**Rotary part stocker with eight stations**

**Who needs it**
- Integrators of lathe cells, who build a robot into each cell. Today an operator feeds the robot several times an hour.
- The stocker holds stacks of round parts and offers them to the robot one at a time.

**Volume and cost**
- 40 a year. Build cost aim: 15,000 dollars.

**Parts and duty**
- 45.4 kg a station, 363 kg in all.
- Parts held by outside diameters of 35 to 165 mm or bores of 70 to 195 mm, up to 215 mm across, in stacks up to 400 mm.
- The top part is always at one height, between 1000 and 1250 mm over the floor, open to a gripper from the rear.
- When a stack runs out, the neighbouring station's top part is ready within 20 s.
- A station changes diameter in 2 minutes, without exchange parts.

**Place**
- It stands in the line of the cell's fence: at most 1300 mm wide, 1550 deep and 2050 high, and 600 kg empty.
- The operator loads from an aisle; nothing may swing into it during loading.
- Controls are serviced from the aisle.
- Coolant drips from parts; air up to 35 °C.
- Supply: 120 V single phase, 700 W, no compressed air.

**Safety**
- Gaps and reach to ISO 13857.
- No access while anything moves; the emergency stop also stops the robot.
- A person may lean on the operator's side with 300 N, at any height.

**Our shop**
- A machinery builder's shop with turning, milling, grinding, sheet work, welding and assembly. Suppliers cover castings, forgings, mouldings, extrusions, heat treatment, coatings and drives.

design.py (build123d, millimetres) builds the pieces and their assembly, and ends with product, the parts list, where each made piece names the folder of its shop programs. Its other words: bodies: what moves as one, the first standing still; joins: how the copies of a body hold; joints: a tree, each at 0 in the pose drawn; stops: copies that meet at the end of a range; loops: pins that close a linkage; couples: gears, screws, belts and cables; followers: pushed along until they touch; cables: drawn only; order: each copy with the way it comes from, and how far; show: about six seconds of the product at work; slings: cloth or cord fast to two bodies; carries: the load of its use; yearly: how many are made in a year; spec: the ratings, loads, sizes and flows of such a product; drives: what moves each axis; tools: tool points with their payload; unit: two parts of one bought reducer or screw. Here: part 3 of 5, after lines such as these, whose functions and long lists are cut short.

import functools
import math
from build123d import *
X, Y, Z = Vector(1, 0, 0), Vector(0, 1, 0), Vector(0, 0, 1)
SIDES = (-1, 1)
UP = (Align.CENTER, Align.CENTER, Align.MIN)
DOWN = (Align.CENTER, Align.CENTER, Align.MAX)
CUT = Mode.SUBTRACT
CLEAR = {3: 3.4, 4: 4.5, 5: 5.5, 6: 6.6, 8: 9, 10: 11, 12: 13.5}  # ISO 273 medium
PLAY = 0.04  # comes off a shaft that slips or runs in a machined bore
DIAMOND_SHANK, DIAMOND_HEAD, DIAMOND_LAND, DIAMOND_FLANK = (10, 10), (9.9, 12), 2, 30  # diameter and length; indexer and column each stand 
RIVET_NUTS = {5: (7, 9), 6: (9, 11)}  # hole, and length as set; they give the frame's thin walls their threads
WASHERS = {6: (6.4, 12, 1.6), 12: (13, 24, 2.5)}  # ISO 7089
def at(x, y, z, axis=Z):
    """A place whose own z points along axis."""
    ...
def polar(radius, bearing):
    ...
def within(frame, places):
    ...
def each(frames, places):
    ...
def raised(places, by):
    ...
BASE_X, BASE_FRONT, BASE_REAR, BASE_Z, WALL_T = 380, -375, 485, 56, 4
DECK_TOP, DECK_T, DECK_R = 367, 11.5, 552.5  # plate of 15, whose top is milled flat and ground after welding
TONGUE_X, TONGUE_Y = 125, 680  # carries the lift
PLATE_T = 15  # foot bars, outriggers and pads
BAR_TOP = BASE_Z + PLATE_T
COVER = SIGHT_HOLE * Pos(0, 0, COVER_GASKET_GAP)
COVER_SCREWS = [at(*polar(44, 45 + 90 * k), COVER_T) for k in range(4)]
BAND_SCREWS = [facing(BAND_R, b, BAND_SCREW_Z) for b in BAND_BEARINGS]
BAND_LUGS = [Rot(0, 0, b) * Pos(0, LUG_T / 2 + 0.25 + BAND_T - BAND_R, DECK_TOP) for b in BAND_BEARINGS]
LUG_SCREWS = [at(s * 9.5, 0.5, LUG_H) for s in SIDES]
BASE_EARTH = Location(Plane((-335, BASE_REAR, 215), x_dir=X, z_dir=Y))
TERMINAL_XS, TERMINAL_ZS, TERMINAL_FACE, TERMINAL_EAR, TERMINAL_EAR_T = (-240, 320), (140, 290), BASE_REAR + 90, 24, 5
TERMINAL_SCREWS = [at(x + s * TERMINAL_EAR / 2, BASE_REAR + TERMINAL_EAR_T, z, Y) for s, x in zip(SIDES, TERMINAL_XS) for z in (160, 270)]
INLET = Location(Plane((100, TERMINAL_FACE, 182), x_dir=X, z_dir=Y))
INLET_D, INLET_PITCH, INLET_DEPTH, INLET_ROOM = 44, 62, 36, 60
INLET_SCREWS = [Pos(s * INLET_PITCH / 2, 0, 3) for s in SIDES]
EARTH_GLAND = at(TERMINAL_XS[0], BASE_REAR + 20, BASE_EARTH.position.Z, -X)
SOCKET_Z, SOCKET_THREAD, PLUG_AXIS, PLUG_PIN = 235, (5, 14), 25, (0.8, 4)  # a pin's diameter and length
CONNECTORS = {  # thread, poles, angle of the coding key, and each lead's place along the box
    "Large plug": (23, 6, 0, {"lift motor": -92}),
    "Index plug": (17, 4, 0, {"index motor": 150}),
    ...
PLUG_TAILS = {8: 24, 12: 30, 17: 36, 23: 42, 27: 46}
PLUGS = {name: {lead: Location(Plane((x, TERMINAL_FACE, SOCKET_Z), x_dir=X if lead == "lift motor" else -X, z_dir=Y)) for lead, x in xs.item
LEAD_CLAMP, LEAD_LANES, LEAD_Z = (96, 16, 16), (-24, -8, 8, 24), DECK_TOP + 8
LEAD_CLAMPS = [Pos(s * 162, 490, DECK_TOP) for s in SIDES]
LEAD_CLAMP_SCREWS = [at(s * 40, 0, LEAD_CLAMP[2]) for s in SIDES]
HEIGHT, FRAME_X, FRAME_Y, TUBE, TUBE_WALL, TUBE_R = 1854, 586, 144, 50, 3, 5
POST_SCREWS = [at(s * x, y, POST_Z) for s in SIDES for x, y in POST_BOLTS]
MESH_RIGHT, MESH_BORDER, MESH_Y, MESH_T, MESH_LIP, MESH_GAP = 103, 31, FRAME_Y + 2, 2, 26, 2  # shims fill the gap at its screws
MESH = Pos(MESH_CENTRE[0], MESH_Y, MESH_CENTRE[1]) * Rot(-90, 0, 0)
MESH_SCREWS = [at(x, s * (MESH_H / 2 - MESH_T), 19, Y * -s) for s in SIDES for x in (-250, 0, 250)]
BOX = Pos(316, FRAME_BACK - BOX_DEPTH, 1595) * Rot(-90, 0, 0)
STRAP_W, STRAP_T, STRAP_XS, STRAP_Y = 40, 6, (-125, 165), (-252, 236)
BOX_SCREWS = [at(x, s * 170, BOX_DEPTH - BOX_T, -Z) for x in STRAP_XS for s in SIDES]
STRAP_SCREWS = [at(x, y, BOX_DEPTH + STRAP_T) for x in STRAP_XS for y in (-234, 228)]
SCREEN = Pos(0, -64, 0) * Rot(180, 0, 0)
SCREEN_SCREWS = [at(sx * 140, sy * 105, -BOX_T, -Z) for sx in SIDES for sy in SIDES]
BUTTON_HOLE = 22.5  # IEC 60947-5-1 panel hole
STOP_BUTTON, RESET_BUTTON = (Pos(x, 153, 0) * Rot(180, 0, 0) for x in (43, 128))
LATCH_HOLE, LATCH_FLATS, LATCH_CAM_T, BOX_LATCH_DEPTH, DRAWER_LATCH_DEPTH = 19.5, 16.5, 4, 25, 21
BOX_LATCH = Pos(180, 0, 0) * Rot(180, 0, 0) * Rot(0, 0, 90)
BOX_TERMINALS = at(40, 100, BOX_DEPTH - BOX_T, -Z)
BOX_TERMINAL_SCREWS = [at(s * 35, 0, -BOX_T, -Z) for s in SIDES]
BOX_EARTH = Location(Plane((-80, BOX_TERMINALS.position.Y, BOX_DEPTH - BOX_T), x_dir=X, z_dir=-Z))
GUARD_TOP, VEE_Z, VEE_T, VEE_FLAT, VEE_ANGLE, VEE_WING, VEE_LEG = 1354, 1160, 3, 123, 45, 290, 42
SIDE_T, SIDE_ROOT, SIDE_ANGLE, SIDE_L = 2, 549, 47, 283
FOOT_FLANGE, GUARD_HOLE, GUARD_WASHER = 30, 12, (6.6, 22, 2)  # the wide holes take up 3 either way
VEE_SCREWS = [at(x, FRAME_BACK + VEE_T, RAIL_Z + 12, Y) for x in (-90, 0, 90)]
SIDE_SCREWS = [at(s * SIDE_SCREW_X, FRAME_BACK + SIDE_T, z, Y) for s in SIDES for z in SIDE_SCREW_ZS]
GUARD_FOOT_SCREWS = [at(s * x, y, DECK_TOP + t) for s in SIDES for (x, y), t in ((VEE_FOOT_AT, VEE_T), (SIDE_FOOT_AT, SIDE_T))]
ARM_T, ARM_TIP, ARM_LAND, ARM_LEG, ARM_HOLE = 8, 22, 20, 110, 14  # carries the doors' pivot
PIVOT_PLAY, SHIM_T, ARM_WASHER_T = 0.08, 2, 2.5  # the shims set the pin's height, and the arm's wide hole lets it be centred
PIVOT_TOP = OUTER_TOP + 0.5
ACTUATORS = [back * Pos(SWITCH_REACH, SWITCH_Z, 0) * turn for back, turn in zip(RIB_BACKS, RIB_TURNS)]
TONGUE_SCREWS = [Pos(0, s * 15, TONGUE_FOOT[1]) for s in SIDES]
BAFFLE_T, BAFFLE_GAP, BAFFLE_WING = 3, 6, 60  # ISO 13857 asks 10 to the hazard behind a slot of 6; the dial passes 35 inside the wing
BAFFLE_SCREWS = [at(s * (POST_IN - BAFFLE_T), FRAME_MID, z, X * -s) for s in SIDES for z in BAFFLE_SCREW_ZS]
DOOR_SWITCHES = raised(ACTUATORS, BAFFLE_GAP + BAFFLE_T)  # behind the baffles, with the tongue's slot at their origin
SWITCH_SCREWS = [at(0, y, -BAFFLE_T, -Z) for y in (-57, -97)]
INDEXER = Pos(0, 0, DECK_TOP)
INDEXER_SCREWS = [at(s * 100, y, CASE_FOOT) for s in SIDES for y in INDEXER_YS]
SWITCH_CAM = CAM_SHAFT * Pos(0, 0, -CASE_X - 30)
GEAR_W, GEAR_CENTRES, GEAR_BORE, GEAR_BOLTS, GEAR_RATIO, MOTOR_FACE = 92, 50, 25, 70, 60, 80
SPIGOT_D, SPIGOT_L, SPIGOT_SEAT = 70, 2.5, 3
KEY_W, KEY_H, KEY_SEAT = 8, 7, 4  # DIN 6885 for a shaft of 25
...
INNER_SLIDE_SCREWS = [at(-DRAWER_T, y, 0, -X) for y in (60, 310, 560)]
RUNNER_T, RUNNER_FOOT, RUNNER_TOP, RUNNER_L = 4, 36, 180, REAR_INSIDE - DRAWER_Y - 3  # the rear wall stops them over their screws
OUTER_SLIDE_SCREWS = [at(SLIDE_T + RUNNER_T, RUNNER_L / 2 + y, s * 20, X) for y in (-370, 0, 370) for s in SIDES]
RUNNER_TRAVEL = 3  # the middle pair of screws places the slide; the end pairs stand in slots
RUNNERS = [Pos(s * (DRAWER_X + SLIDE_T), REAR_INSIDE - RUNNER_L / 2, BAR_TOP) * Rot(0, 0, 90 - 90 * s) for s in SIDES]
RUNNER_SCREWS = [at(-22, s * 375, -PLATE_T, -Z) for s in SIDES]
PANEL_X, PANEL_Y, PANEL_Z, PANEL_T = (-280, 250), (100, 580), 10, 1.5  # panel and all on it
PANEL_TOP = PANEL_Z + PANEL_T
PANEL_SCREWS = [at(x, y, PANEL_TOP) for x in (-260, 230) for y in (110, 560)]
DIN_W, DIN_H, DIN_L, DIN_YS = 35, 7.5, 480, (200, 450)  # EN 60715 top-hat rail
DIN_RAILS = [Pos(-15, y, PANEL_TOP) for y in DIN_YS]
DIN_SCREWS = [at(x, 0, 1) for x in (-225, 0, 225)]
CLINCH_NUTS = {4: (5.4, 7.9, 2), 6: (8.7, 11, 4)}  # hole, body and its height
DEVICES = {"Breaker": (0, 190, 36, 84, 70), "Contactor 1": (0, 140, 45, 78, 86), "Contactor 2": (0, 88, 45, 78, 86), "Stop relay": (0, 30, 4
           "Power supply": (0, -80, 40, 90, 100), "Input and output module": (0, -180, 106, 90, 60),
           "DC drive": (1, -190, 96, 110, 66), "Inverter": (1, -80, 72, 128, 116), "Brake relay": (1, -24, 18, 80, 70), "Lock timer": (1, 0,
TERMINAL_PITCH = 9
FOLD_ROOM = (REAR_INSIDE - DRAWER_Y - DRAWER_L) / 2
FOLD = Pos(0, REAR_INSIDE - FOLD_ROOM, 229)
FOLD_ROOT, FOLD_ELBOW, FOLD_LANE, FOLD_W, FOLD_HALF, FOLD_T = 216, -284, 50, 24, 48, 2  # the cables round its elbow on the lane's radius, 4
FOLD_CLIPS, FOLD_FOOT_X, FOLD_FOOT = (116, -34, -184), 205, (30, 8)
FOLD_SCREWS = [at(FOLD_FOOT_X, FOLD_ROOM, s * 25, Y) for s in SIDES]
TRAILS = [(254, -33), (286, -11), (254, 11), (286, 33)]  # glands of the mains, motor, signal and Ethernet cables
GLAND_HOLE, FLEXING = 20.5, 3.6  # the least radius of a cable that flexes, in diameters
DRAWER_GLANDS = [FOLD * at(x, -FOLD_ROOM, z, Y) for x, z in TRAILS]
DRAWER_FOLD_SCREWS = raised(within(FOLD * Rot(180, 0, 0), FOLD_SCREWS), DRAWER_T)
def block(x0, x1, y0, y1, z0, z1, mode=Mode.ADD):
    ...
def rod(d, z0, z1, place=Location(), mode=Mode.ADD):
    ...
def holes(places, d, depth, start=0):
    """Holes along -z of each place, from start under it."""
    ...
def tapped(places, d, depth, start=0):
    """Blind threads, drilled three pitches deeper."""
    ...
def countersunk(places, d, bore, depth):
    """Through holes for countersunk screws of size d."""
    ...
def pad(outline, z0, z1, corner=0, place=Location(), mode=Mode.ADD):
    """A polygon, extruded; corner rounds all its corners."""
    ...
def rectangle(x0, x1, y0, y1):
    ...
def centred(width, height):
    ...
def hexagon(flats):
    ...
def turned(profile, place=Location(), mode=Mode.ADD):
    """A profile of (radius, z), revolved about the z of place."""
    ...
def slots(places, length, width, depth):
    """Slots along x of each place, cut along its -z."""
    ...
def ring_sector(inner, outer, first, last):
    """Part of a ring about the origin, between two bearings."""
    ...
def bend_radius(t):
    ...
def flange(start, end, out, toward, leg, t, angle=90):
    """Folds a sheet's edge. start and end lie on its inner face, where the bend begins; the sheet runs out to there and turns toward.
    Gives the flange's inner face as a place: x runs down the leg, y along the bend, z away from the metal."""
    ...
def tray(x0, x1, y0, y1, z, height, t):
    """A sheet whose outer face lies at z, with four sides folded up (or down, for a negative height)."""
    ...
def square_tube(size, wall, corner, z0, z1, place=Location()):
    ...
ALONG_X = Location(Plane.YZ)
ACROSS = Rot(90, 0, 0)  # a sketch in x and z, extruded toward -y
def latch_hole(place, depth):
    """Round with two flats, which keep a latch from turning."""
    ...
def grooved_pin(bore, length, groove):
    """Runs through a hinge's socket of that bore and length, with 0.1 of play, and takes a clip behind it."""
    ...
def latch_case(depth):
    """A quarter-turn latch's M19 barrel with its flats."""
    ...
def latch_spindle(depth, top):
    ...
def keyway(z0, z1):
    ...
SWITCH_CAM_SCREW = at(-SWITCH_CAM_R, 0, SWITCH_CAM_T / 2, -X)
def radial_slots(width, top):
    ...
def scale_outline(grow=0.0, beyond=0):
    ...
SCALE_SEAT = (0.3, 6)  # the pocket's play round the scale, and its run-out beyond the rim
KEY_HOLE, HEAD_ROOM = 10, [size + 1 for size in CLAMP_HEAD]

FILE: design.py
def lifter_blank():
    with BuildPart() as part:
        rod(2 * LIFTER_R, 0, LIFTER_T)
        radial_slots(PIN_SLOT, LIFTER_T)
        slots([Pos(NOTCH_AT - 10, 0, LIFTER_T)], 20 + NOTCH_W, NOTCH_W, LIFTER_T)
        holes([at(0, 0, LIFTER_T)], KEY_HOLE, LIFTER_T)  # for the clamp screw's key
    return part.part


def make_lifter_plate():
    with BuildPart() as part:
        add(lifter_blank())
        holes([at(0, 0, 0, -Z)], *HEAD_ROOM)
        extrude(Pos(0, 0, LIFTER_T) * scale_outline(*SCALE_SEAT), -SCALE_POCKET, mode=CUT)
        holes(within(Pos(0, 0, LIFTER_T - SCALE_POCKET), SCALE_SCREWS), 3, LIFTER_T, SCALE_T)
    return part.part


def scale_ticks():
    """Angle and length of each tick; quarter inches are long, but stop short of the pin's slot."""
    radii = [(SCALE_FIRST + k * SCALE_STEP + PIN_D) / 2 for k in range(SCALE_TICKS)]
    return [((PIN_MID - radius) / SCROLL_RISE, 5 if k % 2 else 8) for k, radius in enumerate(radii)]


def make_scale():
    with BuildPart() as part:
        extrude(scale_outline(), SCALE_T)
        radial_slots(PIN_SLOT + 0.5, SCALE_T)
        countersunk(SCALE_SCREWS, 3, CLEAR[3], SCALE_T)
        for length in (5, 8):
            with Locations(*[Rot(0, 0, a) * Pos(SCALE_R[1] - TICK_INSET - length / 2, 0, SCALE_T) for a, size in scale_ticks() if size == length]):
                Box(length, 0.3, 0.3, align=DOWN, mode=CUT)
    return part.part


def make_column():
    with BuildPart() as part:
        square_tube(COLUMN, COLUMN_WALL, COLUMN_R, PAD_T, COLUMN_TOP)
        rod(SHAFT_HOLE, -FACE, FACE, LIFT_SHAFT, CUT)
        for s, d in zip(SIDES, PAD_THREADS):  # the pads' threads run on through the wall
            holes([at(s * FACE, y, SHAFT_Z + z, X * s) for y, z in BOLT_SQUARE], d, COLUMN_WALL + 2)
        holes(RAIL_SCREWS, 5, COLUMN_WALL, 9 + SEAT_T)
        holes(HEAD_SCREWS, 6, COLUMN_WALL, HEAD_T)
        holes(each(LIMIT_BRACKETS, BRACKET_SCREWS), 5, COLUMN_WALL, BRACKET_T)
        holes(within(TENSIONER, TENSIONER_SCREWS), 6, COLUMN_WALL, PLATE_T)
        holes(CHAIN_GUARD_SCREWS, 5, COLUMN_WALL, CHAIN_GUARD_T)
        holes(COLUMN_BUSHES, COLUMN_BUSH_D, COLUMN_WALL)
    return part.part


def make_rail_seat():
    with BuildPart() as part:
        block(-SEAT_W / 2, SEAT_W / 2, -FACE - SEAT_BAR_T, -FACE, RAIL_FROM, RAIL_FROM + RAIL_L)
        block(-RAIL_W / 2, SEAT_W / 2, -FACE - SEAT_BAR_T, RAIL_Y, RAIL_FROM, RAIL_FROM + RAIL_L, CUT)
        holes(RAIL_SCREWS, 5, SEAT_T, 9)
    return part.part


COLUMN_FOOT, PAD_THREADS = (-90, TONGUE_X, -67, 81), (8, 10)


def make_column_foot():
    with BuildPart() as part:
        pad(rectangle(*COLUMN_FOOT), 0, PAD_T, 8)
        holes(COLUMN_SCREWS, 10, PAD_T, DECK_T)
        holes([COLUMN_WAY], COLUMN_WAY_D, PAD_T, DECK_T)
        holes(COLUMN_DOWELS, 10, PAD_T, 12 - PAD_T)
    return part.part


def make_column_cap():
    with BuildPart() as part:
        pad(rectangle(-FACE, CHAIN_GUARD_X, -FACE, FACE), 0, CAP_T, COLUMN_R)
        holes([Pos(0, 0, -COLUMN_TOP) * JACK_SCREW], CLEAR[8], CAP_T)
    return part.part


def shaft_pad(thread_d):
    pad(centred(PAD, PAD), 0, PAD_T, 6)
    rod(PAD_BORE, 0, PAD_T, mode=CUT)
    holes([at(x, y, PAD_T) for x, y in BOLT_SQUARE], thread_d, PAD_T)


def make_drive_pad():
    with BuildPart() as part:
        shaft_pad(PAD_THREADS[0])
        holes([at(0, 0, PAD_T)], SPIGOT_D, SPIGOT_SEAT)  # centres the gearbox
    return part.part


def make_bearing_pad():
    with BuildPart() as part:
        shaft_pad(PAD_THREADS[1])
    return part.part


SHAFT_R = (GEAR_BORE - PLAY) / 2
SHAFT_PROFILE = [(SHAFT_R - 1, SHAFT_ENDS[0]), (SHAFT_R, SHAFT_ENDS[0] + 1), (SHAFT_R, SHAFT_ENDS[1] - 1), (SHAFT_R - 1, SHAFT_ENDS[1])]
KEY_FLOOR = GEAR_BORE / 2 - KEY_SEAT
KEY_PLACES = [Location(Plane((KEY_FLOOR, 0, middle), x_dir=Z, z_dir=X)) for middle, _ in KEYS]


def make_lift_shaft():
    with BuildPart() as part:
        turned([(0, SHAFT_ENDS[0]), *SHAFT_PROFILE, (0, SHAFT_ENDS[1])])
        for place, (_, length) in zip(KEY_PLACES, KEYS):
            slots([place * Pos(0, 0, KEY_H)], length, KEY_W, KEY_H)
    return part.part


def key(length):
    with BuildPart() as part:
        with BuildSketch():
            SlotOverall(length, KEY_W)
        extrude(amount=KEY_H)
    return part.part


BEARING_SCREWS = [at(x, y, 12) for x, y in BOLT_SQUARE]
BEARING_SET_SCREW, SPROCKET_SET_SCREW = at(0, SHAFT_R + 5, 31, Y), at(KEY_FLOOR + KEY_H + 6, 0, 13, X)


def make_flange_bearing():
    with BuildPart() as part:
        pad(centred(95, 95), 0, 12, 12)
        turned([(0, 12), (35, 12), (32, 26), (0, 26)])
        rod(34, 0, 26, mode=CUT)
        rod(42, 8, 20, mode=CUT)
        holes(BEARING_SCREWS, 12, 12)
    return part.part


def make_flange_bearing_ring():
    with BuildPart() as part:
        rod(34 - PLAY, 2, 36)
        rod(42 - PLAY, 8.05, 19.95)
        rod(GEAR_BORE, 0, 36, mode=CUT)
        holes([BEARING_SET_SCREW], 5, 7)
    return part.part


def sprocket_teeth():
    gap = CHAIN_ROLLER / 2 + 0.15
    with BuildSketch(Plane.XY.offset(-3.6)) as sketch:
        Circle(SPROCKET_R + 3.2)
        with PolarLocations(SPROCKET_R, TEETH):
            Circle(gap, mode=CUT)
            Polygon((-1.5, -gap + 0.4), (4, -gap - 1.9), (4, gap + 1.9), (-1.5, gap - 0.4), align=None, mode=CUT)
    extrude(sketch.sketch, 7.2)


def make_sprocket():
    with BuildPart() as part:
        sprocket_teeth()
        rod(46, 0, 21)
        rod(GEAR_BORE, -4, 21, mode=CUT)
        keyway(-4, 21)
        holes([SPROCKET_SET_SCREW], 6, 9, -2)
    return part.part


def make_idler_sprocket():
    with BuildPart() as part:
        sprocket_teeth()
        rod(46, -6, 6)
        rod(24, -6, 6, mode=CUT)
        rod(32, -3, 3, mode=CUT)
    return part.part


def make_idler_ring():
    with BuildPart() as part:
        rod(24 - PLAY, -IDLER_W / 2, IDLER_W / 2)
        rod(32 - PLAY, -2.95, 2.95)
        rod(IDLER_BORE, -IDLER_W / 2, IDLER_W / 2, mode=CUT)
    return part.part


SLEEVE_L = CHAIN_X - IDLER_W / 2 - FACE - PLATE_T
SLEEVE_PROFILE = [(SLEEVE_D / 2, 0), (SLEEVE_D / 2, SLEEVE_L - 2), (SLEEVE_D / 2 - 2, SLEEVE_L)]


def make_idler_sleeve():
    with BuildPart() as part:
        turned([(IDLER_BORE / 2, 0), *SLEEVE_PROFILE, (IDLER_BORE / 2, SLEEVE_L)])
    return part.part


TENSIONER_THREAD = (8, 19)


def make_tensioner():
    with BuildPart() as part:
        pad(rectangle(-TENSIONER_W / 2, TENSIONER_W / 2, *TENSIONER_Y), 0, PLATE_T)
        slots([Pos(screw.position) * Rot(0, 0, 90) for screw in TENSIONER_SCREWS], CLEAR[6] + TENSIONER_TRAVEL, CLEAR[6], PLATE_T)
        holes([at(0, 0, PLATE_T)], 12, PLATE_T)
        tapped([at(0, TENSIONER_Y[1], PLATE_T / 2, Y)], *TENSIONER_THREAD)
    return part.part

def make_chain():
    """Rollers and riveted pins in two continuous side plates"""
    span, (between, inner, outer, pins), height = CHAIN_SPAN * CHAIN_PITCH, CHAIN_WIDTHS, CHAIN_PLATE[0]
    strands = [(k * CHAIN_PITCH, s * SPROCKET_R) for s in SIDES for k in range(1, CHAIN_SPAN)]
    turns = [Vector(span * (s > 0), 0) + Vector(*polar(SPROCKET_R, s * 360 / TEETH * k)) for s in SIDES for k in range(TEETH // 2 + 1)]
    with BuildPart() as part:
        with BuildSketch(Plane.XY.offset(between / 2), Plane.XY.offset(-outer / 2)):
            with Locations((span / 2, 0)):
                SlotCenterToCenter(span, 2 * SPROCKET_R + height)
                SlotCenterToCenter(span, 2 * SPROCKET_R - height, mode=CUT)
        extrude(amount=(outer - between) / 2)
        with Locations(*strands, *turns):
            Cylinder(CHAIN_ROLLER / 2, between)
            Cylinder(CHAIN_PIN / 2, pins)
        with Locations(SPROCKET.inverse() * LINK):  # room for the attachment link
            for s in SIDES:
                block(*sorted((s * inner / 2, s * pins)), -height, height, -LINK_L / 2 - 0.5, LINK_L / 2 + 0.5, CUT)
        holes(within(SPROCKET.inverse() * LINK, LINK_PINS), CHAIN_PIN + 0.05, pins)
    return part.part


LINK_PINS = [at(CHAIN_WIDTHS[3] / 2, 0, s * CHAIN_PITCH / 2, X) for s in SIDES]


def make_chain_link():
    """Two pins and two outer plates, each with a tab bent out. One plate slips off the pins, and the tabs' screws keep it on; it is drawn closed"""
    (height, t), near = CHAIN_PLATE, CHAIN_WIDTHS[1] / 2 + 0.05
    section = [(near, height / 2), (near, LINK_TAB_Y), (LINK_TAB_X, LINK_TAB_Y), (LINK_TAB_X, LINK_TAB_Y + t), (near + t, LINK_TAB_Y + t), (near + t, height / 2)]
    with BuildPart() as part:
        for s in SIDES:
            pad([(s * x, y) for x, y in section], -LINK_L / 2, LINK_L / 2)
        holes(LINK_SCREWS, CLEAR[4], t)
        for pin in LINK_PINS:
            rod(CHAIN_PIN - PLAY, -CHAIN_WIDTHS[3], 0, pin)
    return part.part


def rail_section(grow):
    half, waist = RAIL_W / 2 + grow, RAIL_W / 2 - 2.5 + grow
    right = [(half, 0), (half, 5), (waist, 7.5), (waist, 10.5), (half, 13), (half, RAIL_H - 2), (half - 2, RAIL_H + grow)]
    return [(x, RAIL_Y - h) for x, h in right] + [(-x, RAIL_Y - h) for x, h in right[::-1]]


def make_guide_rail():
    with BuildPart() as part:
        pad(rail_section(0), RAIL_FROM, RAIL_FROM + RAIL_L)
        holes(RAIL_SCREWS, 6, 9)
        holes(RAIL_SCREWS, 9.5, RAIL_H, -RAIL_H)
    return part.part


BLOCK_HOLE_PLACES = [at(x, CARRIAGE_BACK, z, -Y) for x, z in BLOCK_SPOTS]


def make_guide_block():
    with BuildPart() as part:
        block(-22, 22, CARRIAGE_BACK + 1, RAIL_Y - 4.6, -BLOCK_L / 2, BLOCK_L / 2)
        block(-BLOCK_W / 2, BLOCK_W / 2, CARRIAGE_BACK, CARRIAGE_BACK + 10, -26, 26)
        pad(rail_section(0.03), -BLOCK_L / 2, BLOCK_L / 2, mode=CUT)
        holes(BLOCK_HOLE_PLACES, 6, 10)
    return part.part


def make_carriage():
    right = [(45, CARRIAGE_Z), (CARRIAGE_X, YOKE_Z - 60), (CARRIAGE_X, YOKE_Z)]
    with BuildPart() as part:
        pad(right + [(-x, z) for x, z in right[::-1]], -CARRIAGE_BACK, -CARRIAGE_FRONT, place=ACROSS)
        holes(CARRIAGE_SCREWS + ANCHOR_SCREWS, CLEAR[6], CARRIAGE_T)
        holes([FLAG], 8, CARRIAGE_T)
    return part.part


def yoke_blank(stock=FACING):
    back = COLUMN_Y + CARRIAGE_BACK - STATION_R - 2
    with BuildPart() as part:
        with BuildSketch():
            Polygon((-YOKE_X, YOKE_TIP), (YOKE_X, YOKE_TIP), (YOKE_X, back - 70), (CARRIAGE_X, back), (-CARRIAGE_X, back), (-YOKE_X, back - 70), align=None)
            Circle(YOKE_LEDGE_R - stock, mode=CUT)
            add(ring_sector(YOKE_LEDGE_R - 5, YOKE_THROAT_R, 180 - YOKE_THROAT, 180 + YOKE_THROAT), mode=CUT)
            with Locations(*[Vector(*polar(STATION_R, 180 + s * 360 / STATIONS)) - Y * STATION_R for s in SIDES]):
                Circle(LIFTER_R + 6, mode=CUT)  # the neighbours' plates
        extrude(amount=YOKE_T)
    return part.part


def make_yoke():
    """Passes round a magazine and its pointer, and lifts the plate by its rim, which a recess centres."""
    with BuildPart() as part:
        add(yoke_blank(0))
        turned([(0, YOKE_T - YOKE_NEST), (YOKE_NEST_R, YOKE_T - YOKE_NEST), (YOKE_NEST_R, YOKE_T - YOKE_LEAD_IN), (YOKE_NEST_R + YOKE_LEAD_IN, YOKE_T), (0, YOKE_T)], mode=CUT)
        holes([at(x, y, YOKE_T) for x, y in YOKE_TOOLING_HOLES], CLEAR[6], YOKE_T)
    return part.part


def make_yoke_gusset():
    reach, drop = YOKE_GUSSET
    with BuildPart() as part:
        pad([(0, 0), (-reach, 0), (-reach, -10), (-10, -drop), (0, -drop)], -YOKE_GUSSET_T / 2, YOKE_GUSSET_T / 2, place=ALONG_X)
    return part.part


ANCHOR_THREAD, NECK_W, NECK_Y = (6, 16), 6, (-60, -48)


def make_chain_anchor():
    """Reaches from the carriage through the guard's slot; the attachment link's tabs are screwed to its end."""
    with BuildPart() as part:
        block(CHAIN_X - ANCHOR_W / 2, CHAIN_X + ANCHOR_W / 2, CARRIAGE_BACK, ANCHOR_BACK, *ANCHOR_Z)
        for s in SIDES:
            block(*sorted((CHAIN_X + s * NECK_W / 2, CHAIN_X + s * ANCHOR_W / 2)), *NECK_Y, *ANCHOR_Z, CUT)
        tapped(ANCHOR_SCREWS, *ANCHOR_THREAD, CARRIAGE_T)
        holes(within(LINK, LINK_SCREWS), 4, ANCHOR_BACK - NECK_Y[1], CHAIN_PLATE[1])
    return part.part


def make_buffer():
    with BuildPart() as part:
        turned([(0, -10), (3, -10), (3, 0), (BUFFER_D / 2, 0), (BUFFER_D / 2, BUFFER_L), (0, BUFFER_L)])
    return part.part


def make_head_bracket():
    """Carries the lasers and the upper buffer."""
    root = -FACE - HEAD_T - bend_radius(HEAD_T)
    with BuildPart() as part:
        with BuildSketch(Plane.XY.offset(HEAD_Z)) as outline:
            Polygon(*rectangle(-HEAD_X, HEAD_X, HEAD_Y, root), align=None)
            fillet(outline.vertices().group_by(Axis.Y)[0], 8)
        extrude(amount=HEAD_T)
        flange((-HEAD_X, root, HEAD_Z + HEAD_T), (HEAD_X, root, HEAD_Z + HEAD_T), Y, Z, HEAD_H - HEAD_T - bend_radius(HEAD_T), HEAD_T)
        holes(HEAD_SCREWS, CLEAR[6], HEAD_T)
        holes(LIFT_BUFFERS[1:], 6, HEAD_T)
        holes([laser * screw for laser in LASERS for screw in LASER_SCREWS], CLEAR[3], HEAD_T)
    return part.part


def make_laser():
    width, length, height = LASER_SIZE
    with BuildPart() as part:
        pad(centred(width, length), -height, 0, 2)
        holes([at(0, -length / 2, -LASER_DROP, -Y)], 6, 1)  # lens
        holes(LASER_SCREWS, 3, 7, HEAD_T)
    return part.part


def make_chain_guard():
    """Closes the chain in from the rear and the side, and at the front as far as the slot."""
    t, corner, side = CHAIN_GUARD_T, CHAIN_GUARD_X - 2 * CHAIN_GUARD_T, FACE - CHAIN_GUARD_T
    with BuildPart() as part:
        block(CHAIN_GUARD_X - t, CHAIN_GUARD_X, -side, side, *CHAIN_GUARD_Z)
        for s, edge in ((1, 22), (-1, CHAIN_X + CHAIN_SLOT / 2)):
            flange(*[(CHAIN_GUARD_X - t, s * side, z) for z in CHAIN_GUARD_Z], Y * s, -X, corner - edge, t)
        holes(CHAIN_GUARD_SCREWS[:3], CLEAR[5], t)
    return part.part


def make_chain_cover():
    """Closes the front, from the column to the slot, and is cut back round the head bracket."""
    (low, high), slot = CHAIN_GUARD_Z, CHAIN_X - CHAIN_SLOT / 2
    with BuildPart() as part:
        pad([(24, low), (slot, low), (slot, high), (HEAD_X + 2, high), (HEAD_X + 2, HEAD_Z - 2), (24, HEAD_Z - 2)], FACE, FACE + CHAIN_GUARD_T, 2, ACROSS)
        holes(CHAIN_GUARD_SCREWS[3:], CLEAR[5], CHAIN_GUARD_T)
    return part.part


# ================================================================ drawer
def front_holes(depth, start):
    holes([ISOLATOR], BUTTON_HOLE, depth, start)
    pad(centred(*SOCKET_CUT), -start - depth, -start, 2, ROBOT_SOCKET, CUT)
    holes(within(ROBOT_SOCKET, SOCKET_SCREWS) + HANDLE_SCREWS, CLEAR[4], FRONT_T + DRAWER_T)


def make_drawer_box():
    """Closed all round: its walls shed the drives' 60 W at about 10 K."""
    with BuildPart() as part:
        tray(-DRAWER_X, DRAWER_X, 0, DRAWER_L, 0, LEDGE_TOP, DRAWER_T)
        front_holes(DRAWER_T, FRONT_T)
        holes([slide * screw for slide in SLIDES for screw in INNER_SLIDE_SCREWS], CLEAR[5], DRAWER_T)
        holes(WALL_HOLES, WALL_HOLE_D, DRAWER_T)
        holes([DRAWER_EARTHS[1]], 16, DRAWER_T, -DRAWER_T)
        holes(within(DRAWER.inverse(), DRAWER_GLANDS), GLAND_HOLE, DRAWER_T)
        holes(within(DRAWER.inverse(), DRAWER_FOLD_SCREWS), CLEAR[5], DRAWER_T)
        holes(PANEL_SCREWS, 7.1, PANEL_TOP)
    return part.part


def make_drawer_front():
    with BuildPart() as part:
        pad(rectangle(-BASE_X, BASE_X, BASE_Z - DRAWER_Z, FRONT_TOP - DRAWER_Z), 0, FRONT_T, 3, ACROSS)
        front_holes(FRONT_T, 0)
        latch_hole(DRAWER_LATCH, FRONT_T)
        holes(FRONT_DRAINS, 6.6, FRONT_T)
    return part.part


def make_lid_ledge():
    with BuildPart() as part:
        pad(rectangle(DRAWER_T - DRAWER_X, DRAWER_X - DRAWER_T, DRAWER_T, DRAWER_L - DRAWER_T), LEDGE_TOP - LEDGE_T, LEDGE_TOP, 3)
        pad(rectangle(*LEDGE_OPENING), LEDGE_TOP - LEDGE_T, LEDGE_TOP, 10, mode=CUT)
        holes(LID_SCREWS, LID_POST_D, LEDGE_T, DRAWER_H - LEDGE_TOP)
    return part.part


def round_the_collar(width, z0, z1):
    """A frame of that width on the collar's middle line."""
    for grow, mode in ((width / 2, Mode.ADD), (-width / 2, CUT)):
        pad(rectangle(*[edge + s * grow for edge, s in zip(COLLAR_EDGES, 2 * SIDES)]), z0, z1, COLLAR_R + grow, mode=mode)


def make_lid_collar():
    """Flat bar on edge, welded tight on the ledge; its ends are welded together in the middle of the front."""
    with BuildPart() as part:
        round_the_collar(COLLAR_T, LEDGE_TOP, LEDGE_TOP + COLLAR_H)
        block(-COLLAR_SEAM / 2, COLLAR_SEAM / 2, 0, DRAWER_L / 2, LEDGE_TOP, LID_Z, CUT)
    return part.part


def make_lid_gasket():
    with BuildPart() as part:
        round_the_collar(GASKET_W, LID_Z - GASKET_T, LID_Z)
    return part.part


def make_drawer_lid():
    with BuildPart() as part:
        tray(*LID_EDGES, DRAWER_H, -LID_SKIRT, DRAWER_T)
        holes(LID_SCREWS, CLEAR[4], DRAWER_T)
    return part.part


def make_lid_hinge_pin():
    """Its foot stands on the ledge."""
    with BuildPart() as part:
        rod(LID_HINGE_D, -LID_HINGE_L, 0)
        block(-2.5, 2.5, 0, LID_HINGE_Z, -LID_HINGE_L, 0)
        grooved_pin(LID_HINGE_PIN, LID_HINGE_L, LID_CLIP_Z)
    return part.part


def make_lid_hinge_socket():
    """Its foot lies on the lid's skirt."""
    with BuildPart() as part:
        rod(LID_HINGE_D, 0, LID_HINGE_L)
        block(0, LID_HINGE_OFFSET, -7, 0, 0, LID_HINGE_L)
        rod(LID_HINGE_PIN, 0, LID_HINGE_L, mode=CUT)
    return part.part


STUD_L, STUD_FLANGE, NUT_H, LUG_RING_T, LUG_END = 16, 0.8, 4.7, 0.8, (20, 0, 2.5)  # earth studs M5: nut, ring terminal, nut


def make_weld_stud():
    with BuildPart() as part:
        turned([(0, 0), (3.25, 0), (3.25, STUD_FLANGE), (2.5, STUD_FLANGE), (2.5, STUD_L - 0.5), (2, STUD_L), (0, STUD_L)])
    return part.part


def make_ring_terminal():
    with BuildPart() as part:
        rod(10, 0, LUG_RING_T)
        block(0, 12, -2, 2, 0, LUG_RING_T)
        rod(4.6, -11, 0, at(*LUG_END, X))
        rod(5.3, 0, LUG_RING_T, mode=CUT)
    return part.part


def make_wire_clip():
    with BuildPart() as part:
        pad(centred(19, 19), 0, 2, 2)
        pad(centred(8, 8), 2, WIRE_CLIP_EYE + 4)
        holes([at(4, 0, WIRE_CLIP_EYE, X)], 3.5, 8)
    return part.part


def make_lid_stay():
    """Lies folded in the shut drawer, with an eye on each stud."""
    low, high = (stud * Pos(0, 0, STUD_FLANGE) for stud in STAY_STUDS)
    hinge = LID_HINGES[0].position
    taut = (Pos(hinge) * Rot(0, -LID_SWING, 0) * Pos(high.position - hinge)).position - low.position
    ends = [(eye * Pos(10, 0, 2)).position for eye in (low, high)]
    middle, leg = (ends[0] + ends[1]) / 2, taut.length / 2 - 10
    fold = middle + X * math.sqrt(leg ** 2 - (ends[0] - middle).length ** 2)
    with BuildPart() as part:
        for eye, end in zip((low, high), ends):
            turned(rectangle(2.65, 5, 0, 1), eye)
            pad(rectangle(4.8, 13, -2, 2), 0, 4, place=eye)
            rod(STAY_D, 0, leg, at(*end, fold - end))
        rod(2 * STAY_D, -STAY_D, STAY_D, at(*fold, Y))
    return part.part


def make_drawer_handle():
    with BuildPart() as part:
        turned([(0, -HANDLE_L / 2), (HANDLE_D / 2 - 1, -HANDLE_L / 2), (HANDLE_D / 2, 1 - HANDLE_L / 2), (HANDLE_D / 2, HANDLE_L / 2 - 1), (HANDLE_D / 2 - 1, HANDLE_L / 2), (0, HANDLE_L / 2)], at(0, 0, HANDLE_REACH, Y))
        for s in SIDES:
            rod(10, 0, HANDLE_REACH, Pos(0, s * HANDLE_PITCH / 2, 0))
        holes(HANDLE_HOLES, 4, 12)
    return part.part


HANDLE_HOLES = [at(0, s * HANDLE_PITCH / 2, 0, -Z) for s in SIDES]


def make_isolator_knob():
    with BuildPart() as part:
        rod(22, -18, 12)
        turned([(0, 12), (31, 12), (30, 24), (0, 25)])
        pad(centred(60, 14), 24, 42, 5)
    return part.part


def make_isolator_plate():
    with BuildPart() as part:
        turned([(BUTTON_HOLE / 2, 0), (41, 0), (41, 8), (37, 12), (BUTTON_HOLE / 2, 12)])
    return part.part


def make_robot_socket():
    """Bulkhead housing with its hinged cover."""
    with BuildPart() as part:
        pad(centred(80, 46), 0, 7, 3)
        pad(centred(62, 46), 7, 28, 4)
        pad(centred(66, 52), 28, 46, 6)
        chamfer(part.edges().group_by(Axis.Z)[-1], 3)
        pad(centred(30, 12), 45.5, 46, 2, mode=CUT)  # seat for a label
        for s in SIDES:
            block(*sorted((s * 9, s * 18)), 20, 36, 14, 34)  # the cover's hinge
            rod(10, 0, 40, at(0, 0, 34, X * s))
        rod(5, -18, 18, at(0, 31, 24, X))
        pad(centred(SOCKET_CUT[0] - 2, SOCKET_CUT[1] - 2), -24, 0, 2)
        holes(SOCKET_SCREWS, 4, 6.2, FRONT_T + DRAWER_T)
    return part.part


def make_socket_lever():
    with BuildPart() as part:
        for s in SIDES:
            block(*sorted((s * 31, s * 37)), -38, 6, 12, 28)
        rod(16, -37, 37, at(0, -38, 20, X))
    return part.part


LATCH_BODY = (76, 76, 30)


def make_drawer_latch():
    with BuildPart() as part:
        pad(centred(*LATCH_BODY[:2]), 0, LATCH_BODY[2], 10)
        fillet(part.edges().group_by(Axis.Z)[-1], 4)
        latch_case(DRAWER_LATCH_DEPTH)
        rod(10, -DRAWER_LATCH_DEPTH, LATCH_BODY[2], mode=CUT)
        rod(52, 14, LATCH_BODY[2], mode=CUT)
    return part.part


def make_drawer_latch_knob():
    with BuildPart() as part:
        latch_spindle(DRAWER_LATCH_DEPTH, 14)
        rod(52 - PLAY, 14, 19)
        pad(centred(12, 48), 19, LATCH_BODY[2] + 2, 4)
    return part.part


def make_latch_keeper():
    with BuildPart() as part:
        Box(*KEEPER, align=UP)
        holes(within(Pos(0, -KEEPER_Y, -BAR_TOP), KEEPER_SCREWS), 5, KEEPER[2], PLATE_T)
    return part.part


def make_slide_runner():
    inset, seats = bend_radius(RUNNER_T), within(RUNNERS[1].inverse() * DRAWER * SLIDES[1], OUTER_SLIDE_SCREWS)
    with BuildPart() as part:
        block(0, RUNNER_T, -RUNNER_L / 2, RUNNER_L / 2, inset + RUNNER_T, RUNNER_TOP - BAR_TOP)
        flange((0, -RUNNER_L / 2, inset + RUNNER_T), (0, RUNNER_L / 2, inset + RUNNER_T), -Z, -X, RUNNER_FOOT - inset, RUNNER_T)
        holes(seats[2:4], CLEAR[4], RUNNER_T)
        slots([Pos(seat.position) * ALONG_X for seat in seats[:2] + seats[4:]], CLEAR[4] + RUNNER_TRAVEL, CLEAR[4], RUNNER_T)
        holes(RUNNER_SCREWS, CLINCH_NUTS[6][0], RUNNER_T, PLATE_T)
    return part.part


# A slide's members: x from the drawer's wall outward, y along them. Each is caught in the next, and a peg in a slot ends its travel.
def slide_member(x0, x1, height, lip, grow=0.0, mode=Mode.ADD):
    upper = [(x0 - grow, height / 2 - lip + grow), ((x0 + x1) / 2 - grow, height / 2 - lip + grow), ((x0 + x1) / 2 - grow, height / 2 + grow), (x1 + grow, height / 2 + grow)]
    pad(upper + [(x, -z) for x, z in upper[::-1]], -SLIDE_L, 0, place=ACROSS, mode=mode)


INNER_MEMBER, MIDDLE_MEMBER, PEG_Y = (0, 8, 46, 3), (2, 14.5, 64, 3), SLIDE_L - 30


def peg_slot(x0, x1):
    block(x0, x1, PEG_Y - SLIDE_TRAVEL - 5, PEG_Y + 5, -4, 4, CUT)


def make_slide_inner():
    with BuildPart() as part:
        slide_member(*INNER_MEMBER)
        block(4, 8, 0, PEG_Y - 10, -15, 15, CUT)  # channel
        block(8, 10.5, PEG_Y - 5, PEG_Y + 5, -3.5, 3.5)
        holes(INNER_SLIDE_SCREWS, 5, 4, DRAWER_T)
    return part.part


def make_slide_middle():
    with BuildPart() as part:
        slide_member(*MIDDLE_MEMBER)
        block(8.5, 17, 0, 4, -SLIDE_H / 2, SLIDE_H / 2)  # stop tab
        slide_member(*INNER_MEMBER, 0.05, CUT)
        block(12.5, 14.5, 4, PEG_Y - 10, -24, 24, CUT)  # channel
        for y0, y1 in ((30, 80), (105, 215)):
            pad(rectangle(y0, y1, -9, 9), 8, 14.5, 3, ALONG_X, CUT)  # windows
        peg_slot(8, 11)
        block(14.5, 17, PEG_Y - 5, PEG_Y + 5, -3.5, 3.5)
    return part.part


def make_slide_outer():
    with BuildPart() as part:
        block(5, SLIDE_T, 5, SLIDE_L, -SLIDE_H / 2, SLIDE_H / 2)
        slide_member(*MIDDLE_MEMBER, 0.05, CUT)
        peg_slot(14, 17.5)
        holes(OUTER_SLIDE_SCREWS, 4, 4.5, RUNNER_T)
    return part.part


def make_control_panel():
    with BuildPart() as part:
        pad(rectangle(*PANEL_X, *PANEL_Y), PANEL_Z, PANEL_TOP, 6)
        holes(PANEL_SCREWS, CLEAR[5], PANEL_T)
        holes([rail * screw for rail in DIN_RAILS for screw in DIN_SCREWS], CLINCH_NUTS[4][0], PANEL_T, 1)
    return part.part


def make_din_rail():
    right = [(13.5, 0), (13.5, DIN_H - 1), (DIN_W / 2, DIN_H - 1), (DIN_W / 2, DIN_H), (12.5, DIN_H), (12.5, 1)]
    with BuildPart() as part:
        pad(right + [(-y, z) for y, z in right[::-1]], -DIN_L / 2, DIN_L / 2, place=ALONG_X)
        holes(DIN_SCREWS, CLEAR[4], 1)
    return part.part


def din_device(name):
    """A case that clips on the rail, with a row of terminals on each shoulder."""
    _, _, width, length, height = DEVICES[name]
    shoulder, count = height - 14, width // TERMINAL_PITCH
    with BuildPart() as part:
        block(-width / 2, width / 2, -length / 2, length / 2, 4, shoulder)
        block(-width / 2, width / 2, 16 - length / 2, length / 2 - 16, shoulder, height)
        block(-width / 2, width / 2, -DIN_W / 2, DIN_W / 2, DIN_H - 1, DIN_H, CUT)
        block(-width / 2, width / 2, 0.6 - DIN_W / 2, DIN_W / 2 - 0.6, 4, DIN_H, CUT)
        holes([at((k - (count - 1) / 2) * TERMINAL_PITCH, s * (length / 2 - 8), shoulder) for k in range(count) for s in SIDES], 6, 2)
    return part.part


def device_place(name):
    rail, x = DEVICES[name][:2]
    return DRAWER * Pos(x, DIN_YS[rail], PANEL_TOP)


def make_gland():
    with BuildPart() as part:
        pad(hexagon(24), 0, 6)
        turned([(0, 6), (11, 6), (11, 17), (8, 22), (0, 22)])
        rod(20, -9, 0)
        rod(12.5, -9, 22, mode=CUT)
    return part.part


def fold_flanges(outer, *corners):
    """The upper and lower flange of a member of the cable arm, along its middle line. Those of an outer member lie outside its neighbours', and turn on their rivets."""
    half = FOLD_HALF + (FOLD_T + 0.2) * outer
    with BuildSketch(Plane.XY.offset(half - FOLD_T), Plane.XY.offset(-half)) as sketch:
        for start, end in zip(corners, corners[1:]):
            SlotArc(Edge.make_line(start, end), FOLD_W)
    extrude(sketch.sketch, FOLD_T)
    return half


def fold_pivots(outer, *spots):
    for x, y in spots:
        for s in SIDES:
            if outer:
                holes([at(x, y, s * (FOLD_HALF + FOLD_T + 0.2), Z * s)], 6, FOLD_T)
            else:
                turned([(0, 0), (2.95, 0), (2.95, FOLD_T + 0.3), (5, FOLD_T + 0.3), (4, FOLD_T + 2), (0, FOLD_T + 2)], at(x, y, s * FOLD_HALF, Z * s))


def fold_link(outer):
    """A channel with three clips, in which the cables lie one above another."""
    root, elbow = (FOLD_ROOT, FOLD_LANE), (FOLD_ELBOW, 0)
    with BuildPart() as part:
        half = fold_flanges(outer, root, (FOLD_ELBOW + 60, FOLD_LANE), elbow)
        block(FOLD_CLIPS[-1], FOLD_CLIPS[0], FOLD_LANE - FOLD_W / 2, FOLD_LANE - FOLD_W / 2 + 1.5, -half, half)
        for x in FOLD_CLIPS:
            block(x - 6, x + 6, FOLD_LANE - FOLD_W / 2, FOLD_LANE + FOLD_W / 2, -half, half)
            holes([at(x + 6, FOLD_LANE, z, X) for _, z in TRAILS], 13, 12)
        fold_pivots(outer, root, elbow)
    return part.part


def fold_bracket(outer):
    (width, t), root = FOLD_FOOT, (FOLD_ROOT, FOLD_LANE)
    with BuildPart() as part:
        half = fold_flanges(outer, (FOLD_FOOT_X, FOLD_ROOM - FOLD_W / 2 - 1), root)
        block(FOLD_FOOT_X - width / 2, FOLD_FOOT_X + width / 2, FOLD_ROOM - t, FOLD_ROOM, -half, half)
        holes(FOLD_SCREWS, 5, t)
        fold_pivots(outer, root)
    return part.part


def plug_insert(name, places, play=0.0, mode=Mode.ADD):
    """A plug's pins and its coding key, or with play the room for them in its socket. The pins stand in even rings"""
    (d, poles, coding, _), (pin, length) = CONNECTORS[name], PLUG_PIN
    rings = [(0.22 * d, poles)] if poles <= 8 else [(0.16 * d, 8), (0.28 * d, poles - 8)]
    pins = [Pos(*polar(radius, 360 * (k + 0.5) / count)) for radius, count in rings for k in range(count)]
    for size, spots in ((pin, pins), (d / 8, [Pos(*polar(0.38 * d, coding))])):
        with Locations(*raised(each(places, spots), SOCKET_THREAD[1])):
            Cylinder((size + play) / 2, length + play, align=DOWN, mode=mode)


def make_terminal_box():
    """Its lid carries the sockets and the inlet, and a sealed window in its back takes the glands. It is drawn solid"""
    (left, right), (low, high), lid = TERMINAL_XS, TERMINAL_ZS, TERMINAL_FACE - 20
    with BuildPart() as part:
        for inset, y0, y1 in ((0, BASE_REAR, lid), (1, lid, lid + 1), (0, lid + 1, TERMINAL_FACE)):
            pad(rectangle(left + inset, right - inset, low + inset, high - inset), -y1, -y0, 8, ACROSS)
        for screw in TERMINAL_SCREWS:
            pad(centred(TERMINAL_EAR + 2, TERMINAL_EAR), -TERMINAL_EAR_T, 0, 2, Pos(screw.position) * ACROSS * Rot(0, 180, 0))
        holes(TERMINAL_SCREWS, CLEAR[6], TERMINAL_EAR_T)
        holes([at(x, TERMINAL_FACE, z, Y) for x in (left + 10, right - 10) for z in (low + 10, high - 10)], 9, 3)  # the lid's captive screws
        block(FOLD_FOOT_X - 15, right - 12, BASE_REAR, BASE_REAR + 25, FOLD.position.Z - 53, FOLD.position.Z + 53, CUT)
        holes([INLET], INLET_D + 1, INLET_ROOM)
        holes(within(INLET, INLET_SCREWS), 4, 8, 3)
        for name, (d, *_) in CONNECTORS.items():
            for socket in PLUGS[name].values():
                pad(hexagon(d + 5), 0, SOCKET_THREAD[0] - 1, place=socket)
                rod(d, 0, SOCKET_THREAD[1], socket)
            plug_insert(name, PLUGS[name].values(), 0.2, CUT)
        rod(15, 0, 18, EARTH_GLAND)
    return part.part


def lead_plug(name):
    """Angled, with its tail along y; its coupling nut is drawn as one with it"""
    d = CONNECTORS[name][0]
    with BuildPart() as part:
        turned([(d / 2, SOCKET_THREAD[0]), (d / 2 + 1.5, SOCKET_THREAD[0]), (d / 2 + 1.5, 17), (d / 2 + 0.5, 18), (d / 2 + 0.5, PLUG_AXIS + d / 2), (0, PLUG_AXIS + d / 2 + 1),
                (0, SOCKET_THREAD[1]), (d / 2, SOCKET_THREAD[1])])
        rod(0.7 * d, 0, PLUG_TAILS[d], at(0, 0, PLUG_AXIS, Y))
        plug_insert(name, [Location()])
    return part.part


def make_lead_clamp():
    """Two halves with rubber grips for leads of 4 to 9, drawn as one"""
    with BuildPart() as part:
        pad(centred(*LEAD_CLAMP[:2]), 0, LEAD_CLAMP[2], 3)
        holes([at(x, LEAD_CLAMP[1] / 2, LEAD_Z - DECK_TOP, Y) for x in LEAD_LANES], 9, LEAD_CLAMP[1])
        holes(LEAD_CLAMP_SCREWS, CLEAR[5], LEAD_CLAMP[2])
    return part.part


def make_mains_inlet():
    with BuildPart() as part:
        pad(centred(INLET_PITCH + 14, INLET_D + 14), 0, 3, 10)
        rod(INLET_D, -INLET_DEPTH, 0)
        rod(INLET_D - 5, -20, 3, mode=CUT)
        with Locations((0, 0, -20)), PolarLocations(10, 3):
            Box(1.6, 6, 17, align=UP)
        holes(INLET_SCREWS, CLEAR[4], 3)
    return part.part

# ================================================================ standard parts
CAP_HEADS = {3: (5.5, 2.5), 4: (7, 3), 5: (8.5, 4), 6: (10, 5), 8: (13, 6), 10: (16, 8), 12: (18, 10), 24: (36, 19)}  # diameter, key
BUTTON_HEADS = {3: (5.7, 2), 4: (7.6, 2.5), 5: (9.5, 3), 6: (10.5, 4), 8: (14, 5)}


@functools.cache
def screw(standard, d, length):
    shank = [(0, -length), (d / 2 - 0.5, -length), (d / 2, 0.5 - length), (d / 2, 0)]
    with BuildPart() as part:
        if standard == "ISO4762":
            (head, flats), top = CAP_HEADS[d], d
            turned([*shank, (head / 2, 0), (head / 2, 0.9 * d), (head / 2 - 0.09 * d, d), (0, d)])
        elif standard == "ISO7380":
            (head, flats), top = BUTTON_HEADS[d], 0.55 * d
            turned([*shank, (head / 2, 0), (head / 2, 0.15 * top), (0.45 * head, 0.4 * top), (0.33 * head, 0.75 * top), (0.22 * head, top), (0, top)])
        elif standard == "ISO10642":
            flats, top = 0.6 * d, 0
            turned([*shank[:-1], (d / 2, -0.62 * d), (1.12 * d, 0), (0, 0)])
        else:
            flats, top = d / 2, 0
            turned([*shank, (0, 0)])
        pad(hexagon(flats), top - 0.4 * d, top, mode=CUT)
    return part.part


@functools.cache
def dowel(d, length):
    with BuildPart() as part:
        turned([(0, 0), (0.4 * d, 0), (d / 2, 0.1 * d), (d / 2, length - 0.1 * d), (0.4 * d, length), (0, length)])
    return part.part


def make_diamond_pin():
    """Its shank is driven in like a dowel's. Its head bears only on two lands, so it clocks a piece and leaves it free along x, toward the round dowel."""
    (shank_d, shank_l), (head_d, head_l), slope = DIAMOND_SHANK, DIAMOND_HEAD, math.tan(math.radians(DIAMOND_FLANK))
    tip = (math.sqrt(head_d ** 2 - DIAMOND_LAND ** 2) + DIAMOND_LAND / slope) / 2
    with BuildPart() as part:
        turned([(0, 0), (head_d / 2, 0), (head_d / 2, head_l - 1), (head_d / 2 - 1, head_l), (0, head_l)])
        pad([(tip * slope, 0), (0, tip), (-tip * slope, 0), (0, -tip)], 0, head_l, mode=Mode.INTERSECT)
        turned([(0, -shank_l), (shank_d / 2 - 1, -shank_l), (shank_d / 2, 1 - shank_l), (shank_d / 2, 0), (0, 0)])
    return part.part


def rivet_nut(d):
    """Flush and knurled. The bulge that it forms behind the wall is left off"""
    hole, length = RIVET_NUTS[d]
    with BuildPart() as part:
        turned([(d / 2 + 0.3, 0), (hole / 2, 0), (hole / 2, -length), (d / 2, -length), (d / 2, -TUBE_WALL), (d / 2 + 0.3, -TUBE_WALL)])
    return part.part


def clinch_nut(d):
    hole, body, height = CLINCH_NUTS[d]
    with BuildPart() as part:
        turned([(d / 2, -0.9), (hole / 2, -0.9), (hole / 2, 0), (body / 2, 0), (body / 2, height), (d / 2, height)])
    return part.part


# ================================================================ where the small parts go
FLIP = Rot(180, 0, 0)
INDEX_MOTOR, LIFT_MOTOR = INDEX_GEAR * WORM, LIFT_GEAR * WORM
BRACKETS = within(INDEXER, [DWELL_BRACKET, HOME_BRACKET]) + within(LIFT, LIMIT_BRACKETS)
SENSOR_SEATS = each(BRACKETS, [at(0, 0, BRACKET_REACH, X)])
SENSORS = SENSOR_SEATS[:2] + raised(SENSOR_SEATS[2:], -SEAT_T)  # dwell, home, and the lift's down, slow and up
EYES = [stand * at(0, 0, EYE_Z, Y) for stand in STANDS]
LATCHES = [BOX * BOX_LATCH, DRAWER * DRAWER_LATCH]
LATCH_CAMS = [latch * Pos(0, 0, -depth) for latch, depth in zip(LATCHES, (BOX_LATCH_DEPTH, DRAWER_LATCH_DEPTH))]
BUTTONS = within(BOX, [STOP_BUTTON, RESET_BUTTON])
SLIDE_PLACES = within(DRAWER, SLIDES)
EARTHS = [BASE_EARTH, *within(DRAWER, DRAWER_EARTHS), BOX * BOX_EARTH]
EARTH_LUGS = raised(EARTHS, STUD_FLANGE + NUT_H)
GUARD_SEATS = VEE_SCREWS + SIDE_SCREWS + GUARD_FOOT_SCREWS
MESH_SEATS = raised(within(MESH, MESH_SCREWS), -MESH_T - MESH_GAP)
SUNK = {d: sink / 2 - 1.12 * d for d, sink in SINKS.items()}  # how deep a countersunk head lies


def lock_nuts(sensors):
    return each(sensors, [FLIP, Pos(0, 0, BRACKET_T)])


FITTINGS = {  # nuts and washers: their way in, and their places
    "Baffle rivet nut": (14, raised(BAFFLE_SCREWS, -BAFFLE_T)),
    "Baffle washer": (5, BAFFLE_SCREWS),
    "Mesh rivet nut": (12, MESH_SEATS),
    "Guard rivet nut": (14, raised(SIDE_SCREWS, -SIDE_T) + raised(VEE_SCREWS, -VEE_T) + raised(within(BOX, STRAP_SCREWS), -STRAP_T)),
    "Guard washer": (5, GUARD_SEATS),
    "Runner nut": (5, each(each(RUNNERS, RUNNER_SCREWS), [FLIP * Pos(0, 0, PLATE_T + RUNNER_T)])),
    "DIN rail nut": (5, each(each(within(DRAWER, DIN_RAILS), DIN_SCREWS), [FLIP * Pos(0, 0, 1 + PANEL_T)])),
    "Tensioner washer": (5, within(LIFT * TENSIONER, TENSIONER_SCREWS)),
    "Idler washer": (5, [LIFT * IDLER * Pos(0, 0, IDLER_W / 2)]),
    "Earth nut": (STUD_L, raised(EARTHS, STUD_FLANGE) + raised(EARTH_LUGS, LUG_RING_T)),
    "Ring terminal": (STUD_L, EARTH_LUGS),
    "Stay nut": (STUD_L, raised(within(DRAWER, STAY_STUDS), STUD_FLANGE + 1)),
}
CAP, BUTTON, GRUB, COUNTERSUNK = "ISO4762", "ISO7380", "ISO4026", "ISO10642"
# Medium threadlocker goes on the screws of drives, dial, pins, carriage, pivot, latches and deck cover, and on the set screws and roller studs; not on the clamp screws.
# The screws of the door switches and their tongues get high-strength threadlocker and a plug in their sockets.
SCREWS = {
    "Band screw": (BUTTON, 8, 12, BAND_SCREWS),
    "Lug screw": (CAP, 5, 65, each(BAND_LUGS, LUG_SCREWS)),
    "Cover screw": (BUTTON, 5, 12, within(COVER, COVER_SCREWS)),
    "Post screw": (CAP, 10, 25, POST_SCREWS),
    "Terminal box screw": (CAP, 6, 10, TERMINAL_SCREWS),
    "Lead clamp screw": (CAP, 5, 25, each(LEAD_CLAMPS, LEAD_CLAMP_SCREWS)),
    "Inlet screw": (BUTTON, 4, 10, within(INLET, INLET_SCREWS)),
    "Mesh screw": (BUTTON, 5, 16, within(MESH, MESH_SCREWS)),
    "Box screw": (BUTTON, 6, 8, within(BOX, BOX_SCREWS)),
    "Strap screw": (BUTTON, 6, 20, within(BOX, STRAP_SCREWS)),
    "Screen screw": (BUTTON, 4, 8, within(BOX * SCREEN, SCREEN_SCREWS)),
    "Box terminal screw": (BUTTON, 4, 10, within(BOX * BOX_TERMINALS, BOX_TERMINAL_SCREWS)),
    "Latch screw": (BUTTON, 4, 8, each(LATCH_CAMS, [at(0, 0, -LATCH_CAM_T - 0.8, -Z)])),
    "Guard screw": (BUTTON, 6, 16, raised(GUARD_SEATS, GUARD_WASHER[2])),
    "Pivot screw": (CAP, 10, 25, [at(0, 0, VEE_Z - ARM_T - ARM_WASHER_T, -Z)]),
    "Pivot cap screw": (BUTTON, 6, 12, [at(0, 0, PIVOT_TOP + 1.6)]),
    "Baffle screw": (BUTTON, 6, 16, raised(BAFFLE_SCREWS, WASHERS[6][2])),
    "Switch screw": (BUTTON, 5, 10, each(DOOR_SWITCHES, SWITCH_SCREWS)),
    "Tongue screw": (BUTTON, 4, 8, each(ACTUATORS, TONGUE_SCREWS)),
    "Indexer screw": (CAP, 10, 30, within(INDEXER, INDEXER_SCREWS)),
    "Gearmotor screw": (CAP, 8, 100, each([INDEX_GEAR, LIFT_GEAR], GEAR_SCREWS)),
    "Bracket screw": (BUTTON, 5, 10, each(BRACKETS, BRACKET_SCREWS)),
    "Cam set screw": (GRUB, 5, 16, [INDEXER * SWITCH_CAM * SWITCH_CAM_SCREW * Pos(0, 0, -1.5)]),
    "Stand screw": (BUTTON, 6, 12, each(STANDS, STAND_SCREWS)),
    "Dial screw": (CAP, 10, 35, within(Pos(0, 0, DIAL_Z), DIAL_SCREWS)),
    "Magazine screw": (CAP, 8, 20, each(STATION, CHUCK_SCREWS)),
    "Notch screw": (CAP, 10, 25, each(STATION, [at(NOTCH_AT, 0, CHUCK_T)])),
    "Pin screw": (COUNTERSUNK, 10, 25, each(PINS, [at(0, 0, SUNK[10] - CARRIER_T, -Z)])),
    "Scale screw": (COUNTERSUNK, 3, 8, raised(each(SCALES, SCALE_SCREWS), -SUNK[3])),
    "Column screw": (CAP, 10, 25, within(LIFT, COLUMN_SCREWS)),
    "Rail screw": (CAP, 5, 20, within(LIFT, RAIL_SCREWS)),
    "Carriage screw": (CAP, 6, 20, within(LIFT, CARRIAGE_SCREWS)),
    "Anchor screw": (CAP, 6, 25, within(LIFT, ANCHOR_SCREWS)),
    "Link screw": (CAP, 4, 8, within(LIFT * LINK, LINK_SCREWS)),
    "Flag screw": (CAP, 8, 12, [LIFT * FLAG, Pos(0, 0, DIAL_Z) * HOME_FLAG]),
    "Head screw": (CAP, 6, 12, within(LIFT, HEAD_SCREWS)),
    "Laser screw": (CAP, 3, 12, each(within(LIFT, LASERS), LASER_SCREWS)),
    "Bearing screw": (CAP, 10, 25, within(LIFT * BEARING_UNIT, BEARING_SCREWS)),
    "Bearing set screw": (GRUB, 5, 5, [LIFT * BEARING_UNIT * BEARING_SET_SCREW]),
    "Sprocket set screw": (GRUB, 6, 6, [LIFT * SPROCKET * SPROCKET_SET_SCREW]),
    "Tensioner screw": (CAP, 6, 25, raised(FITTINGS["Tensioner washer"][1], WASHERS[6][2])),
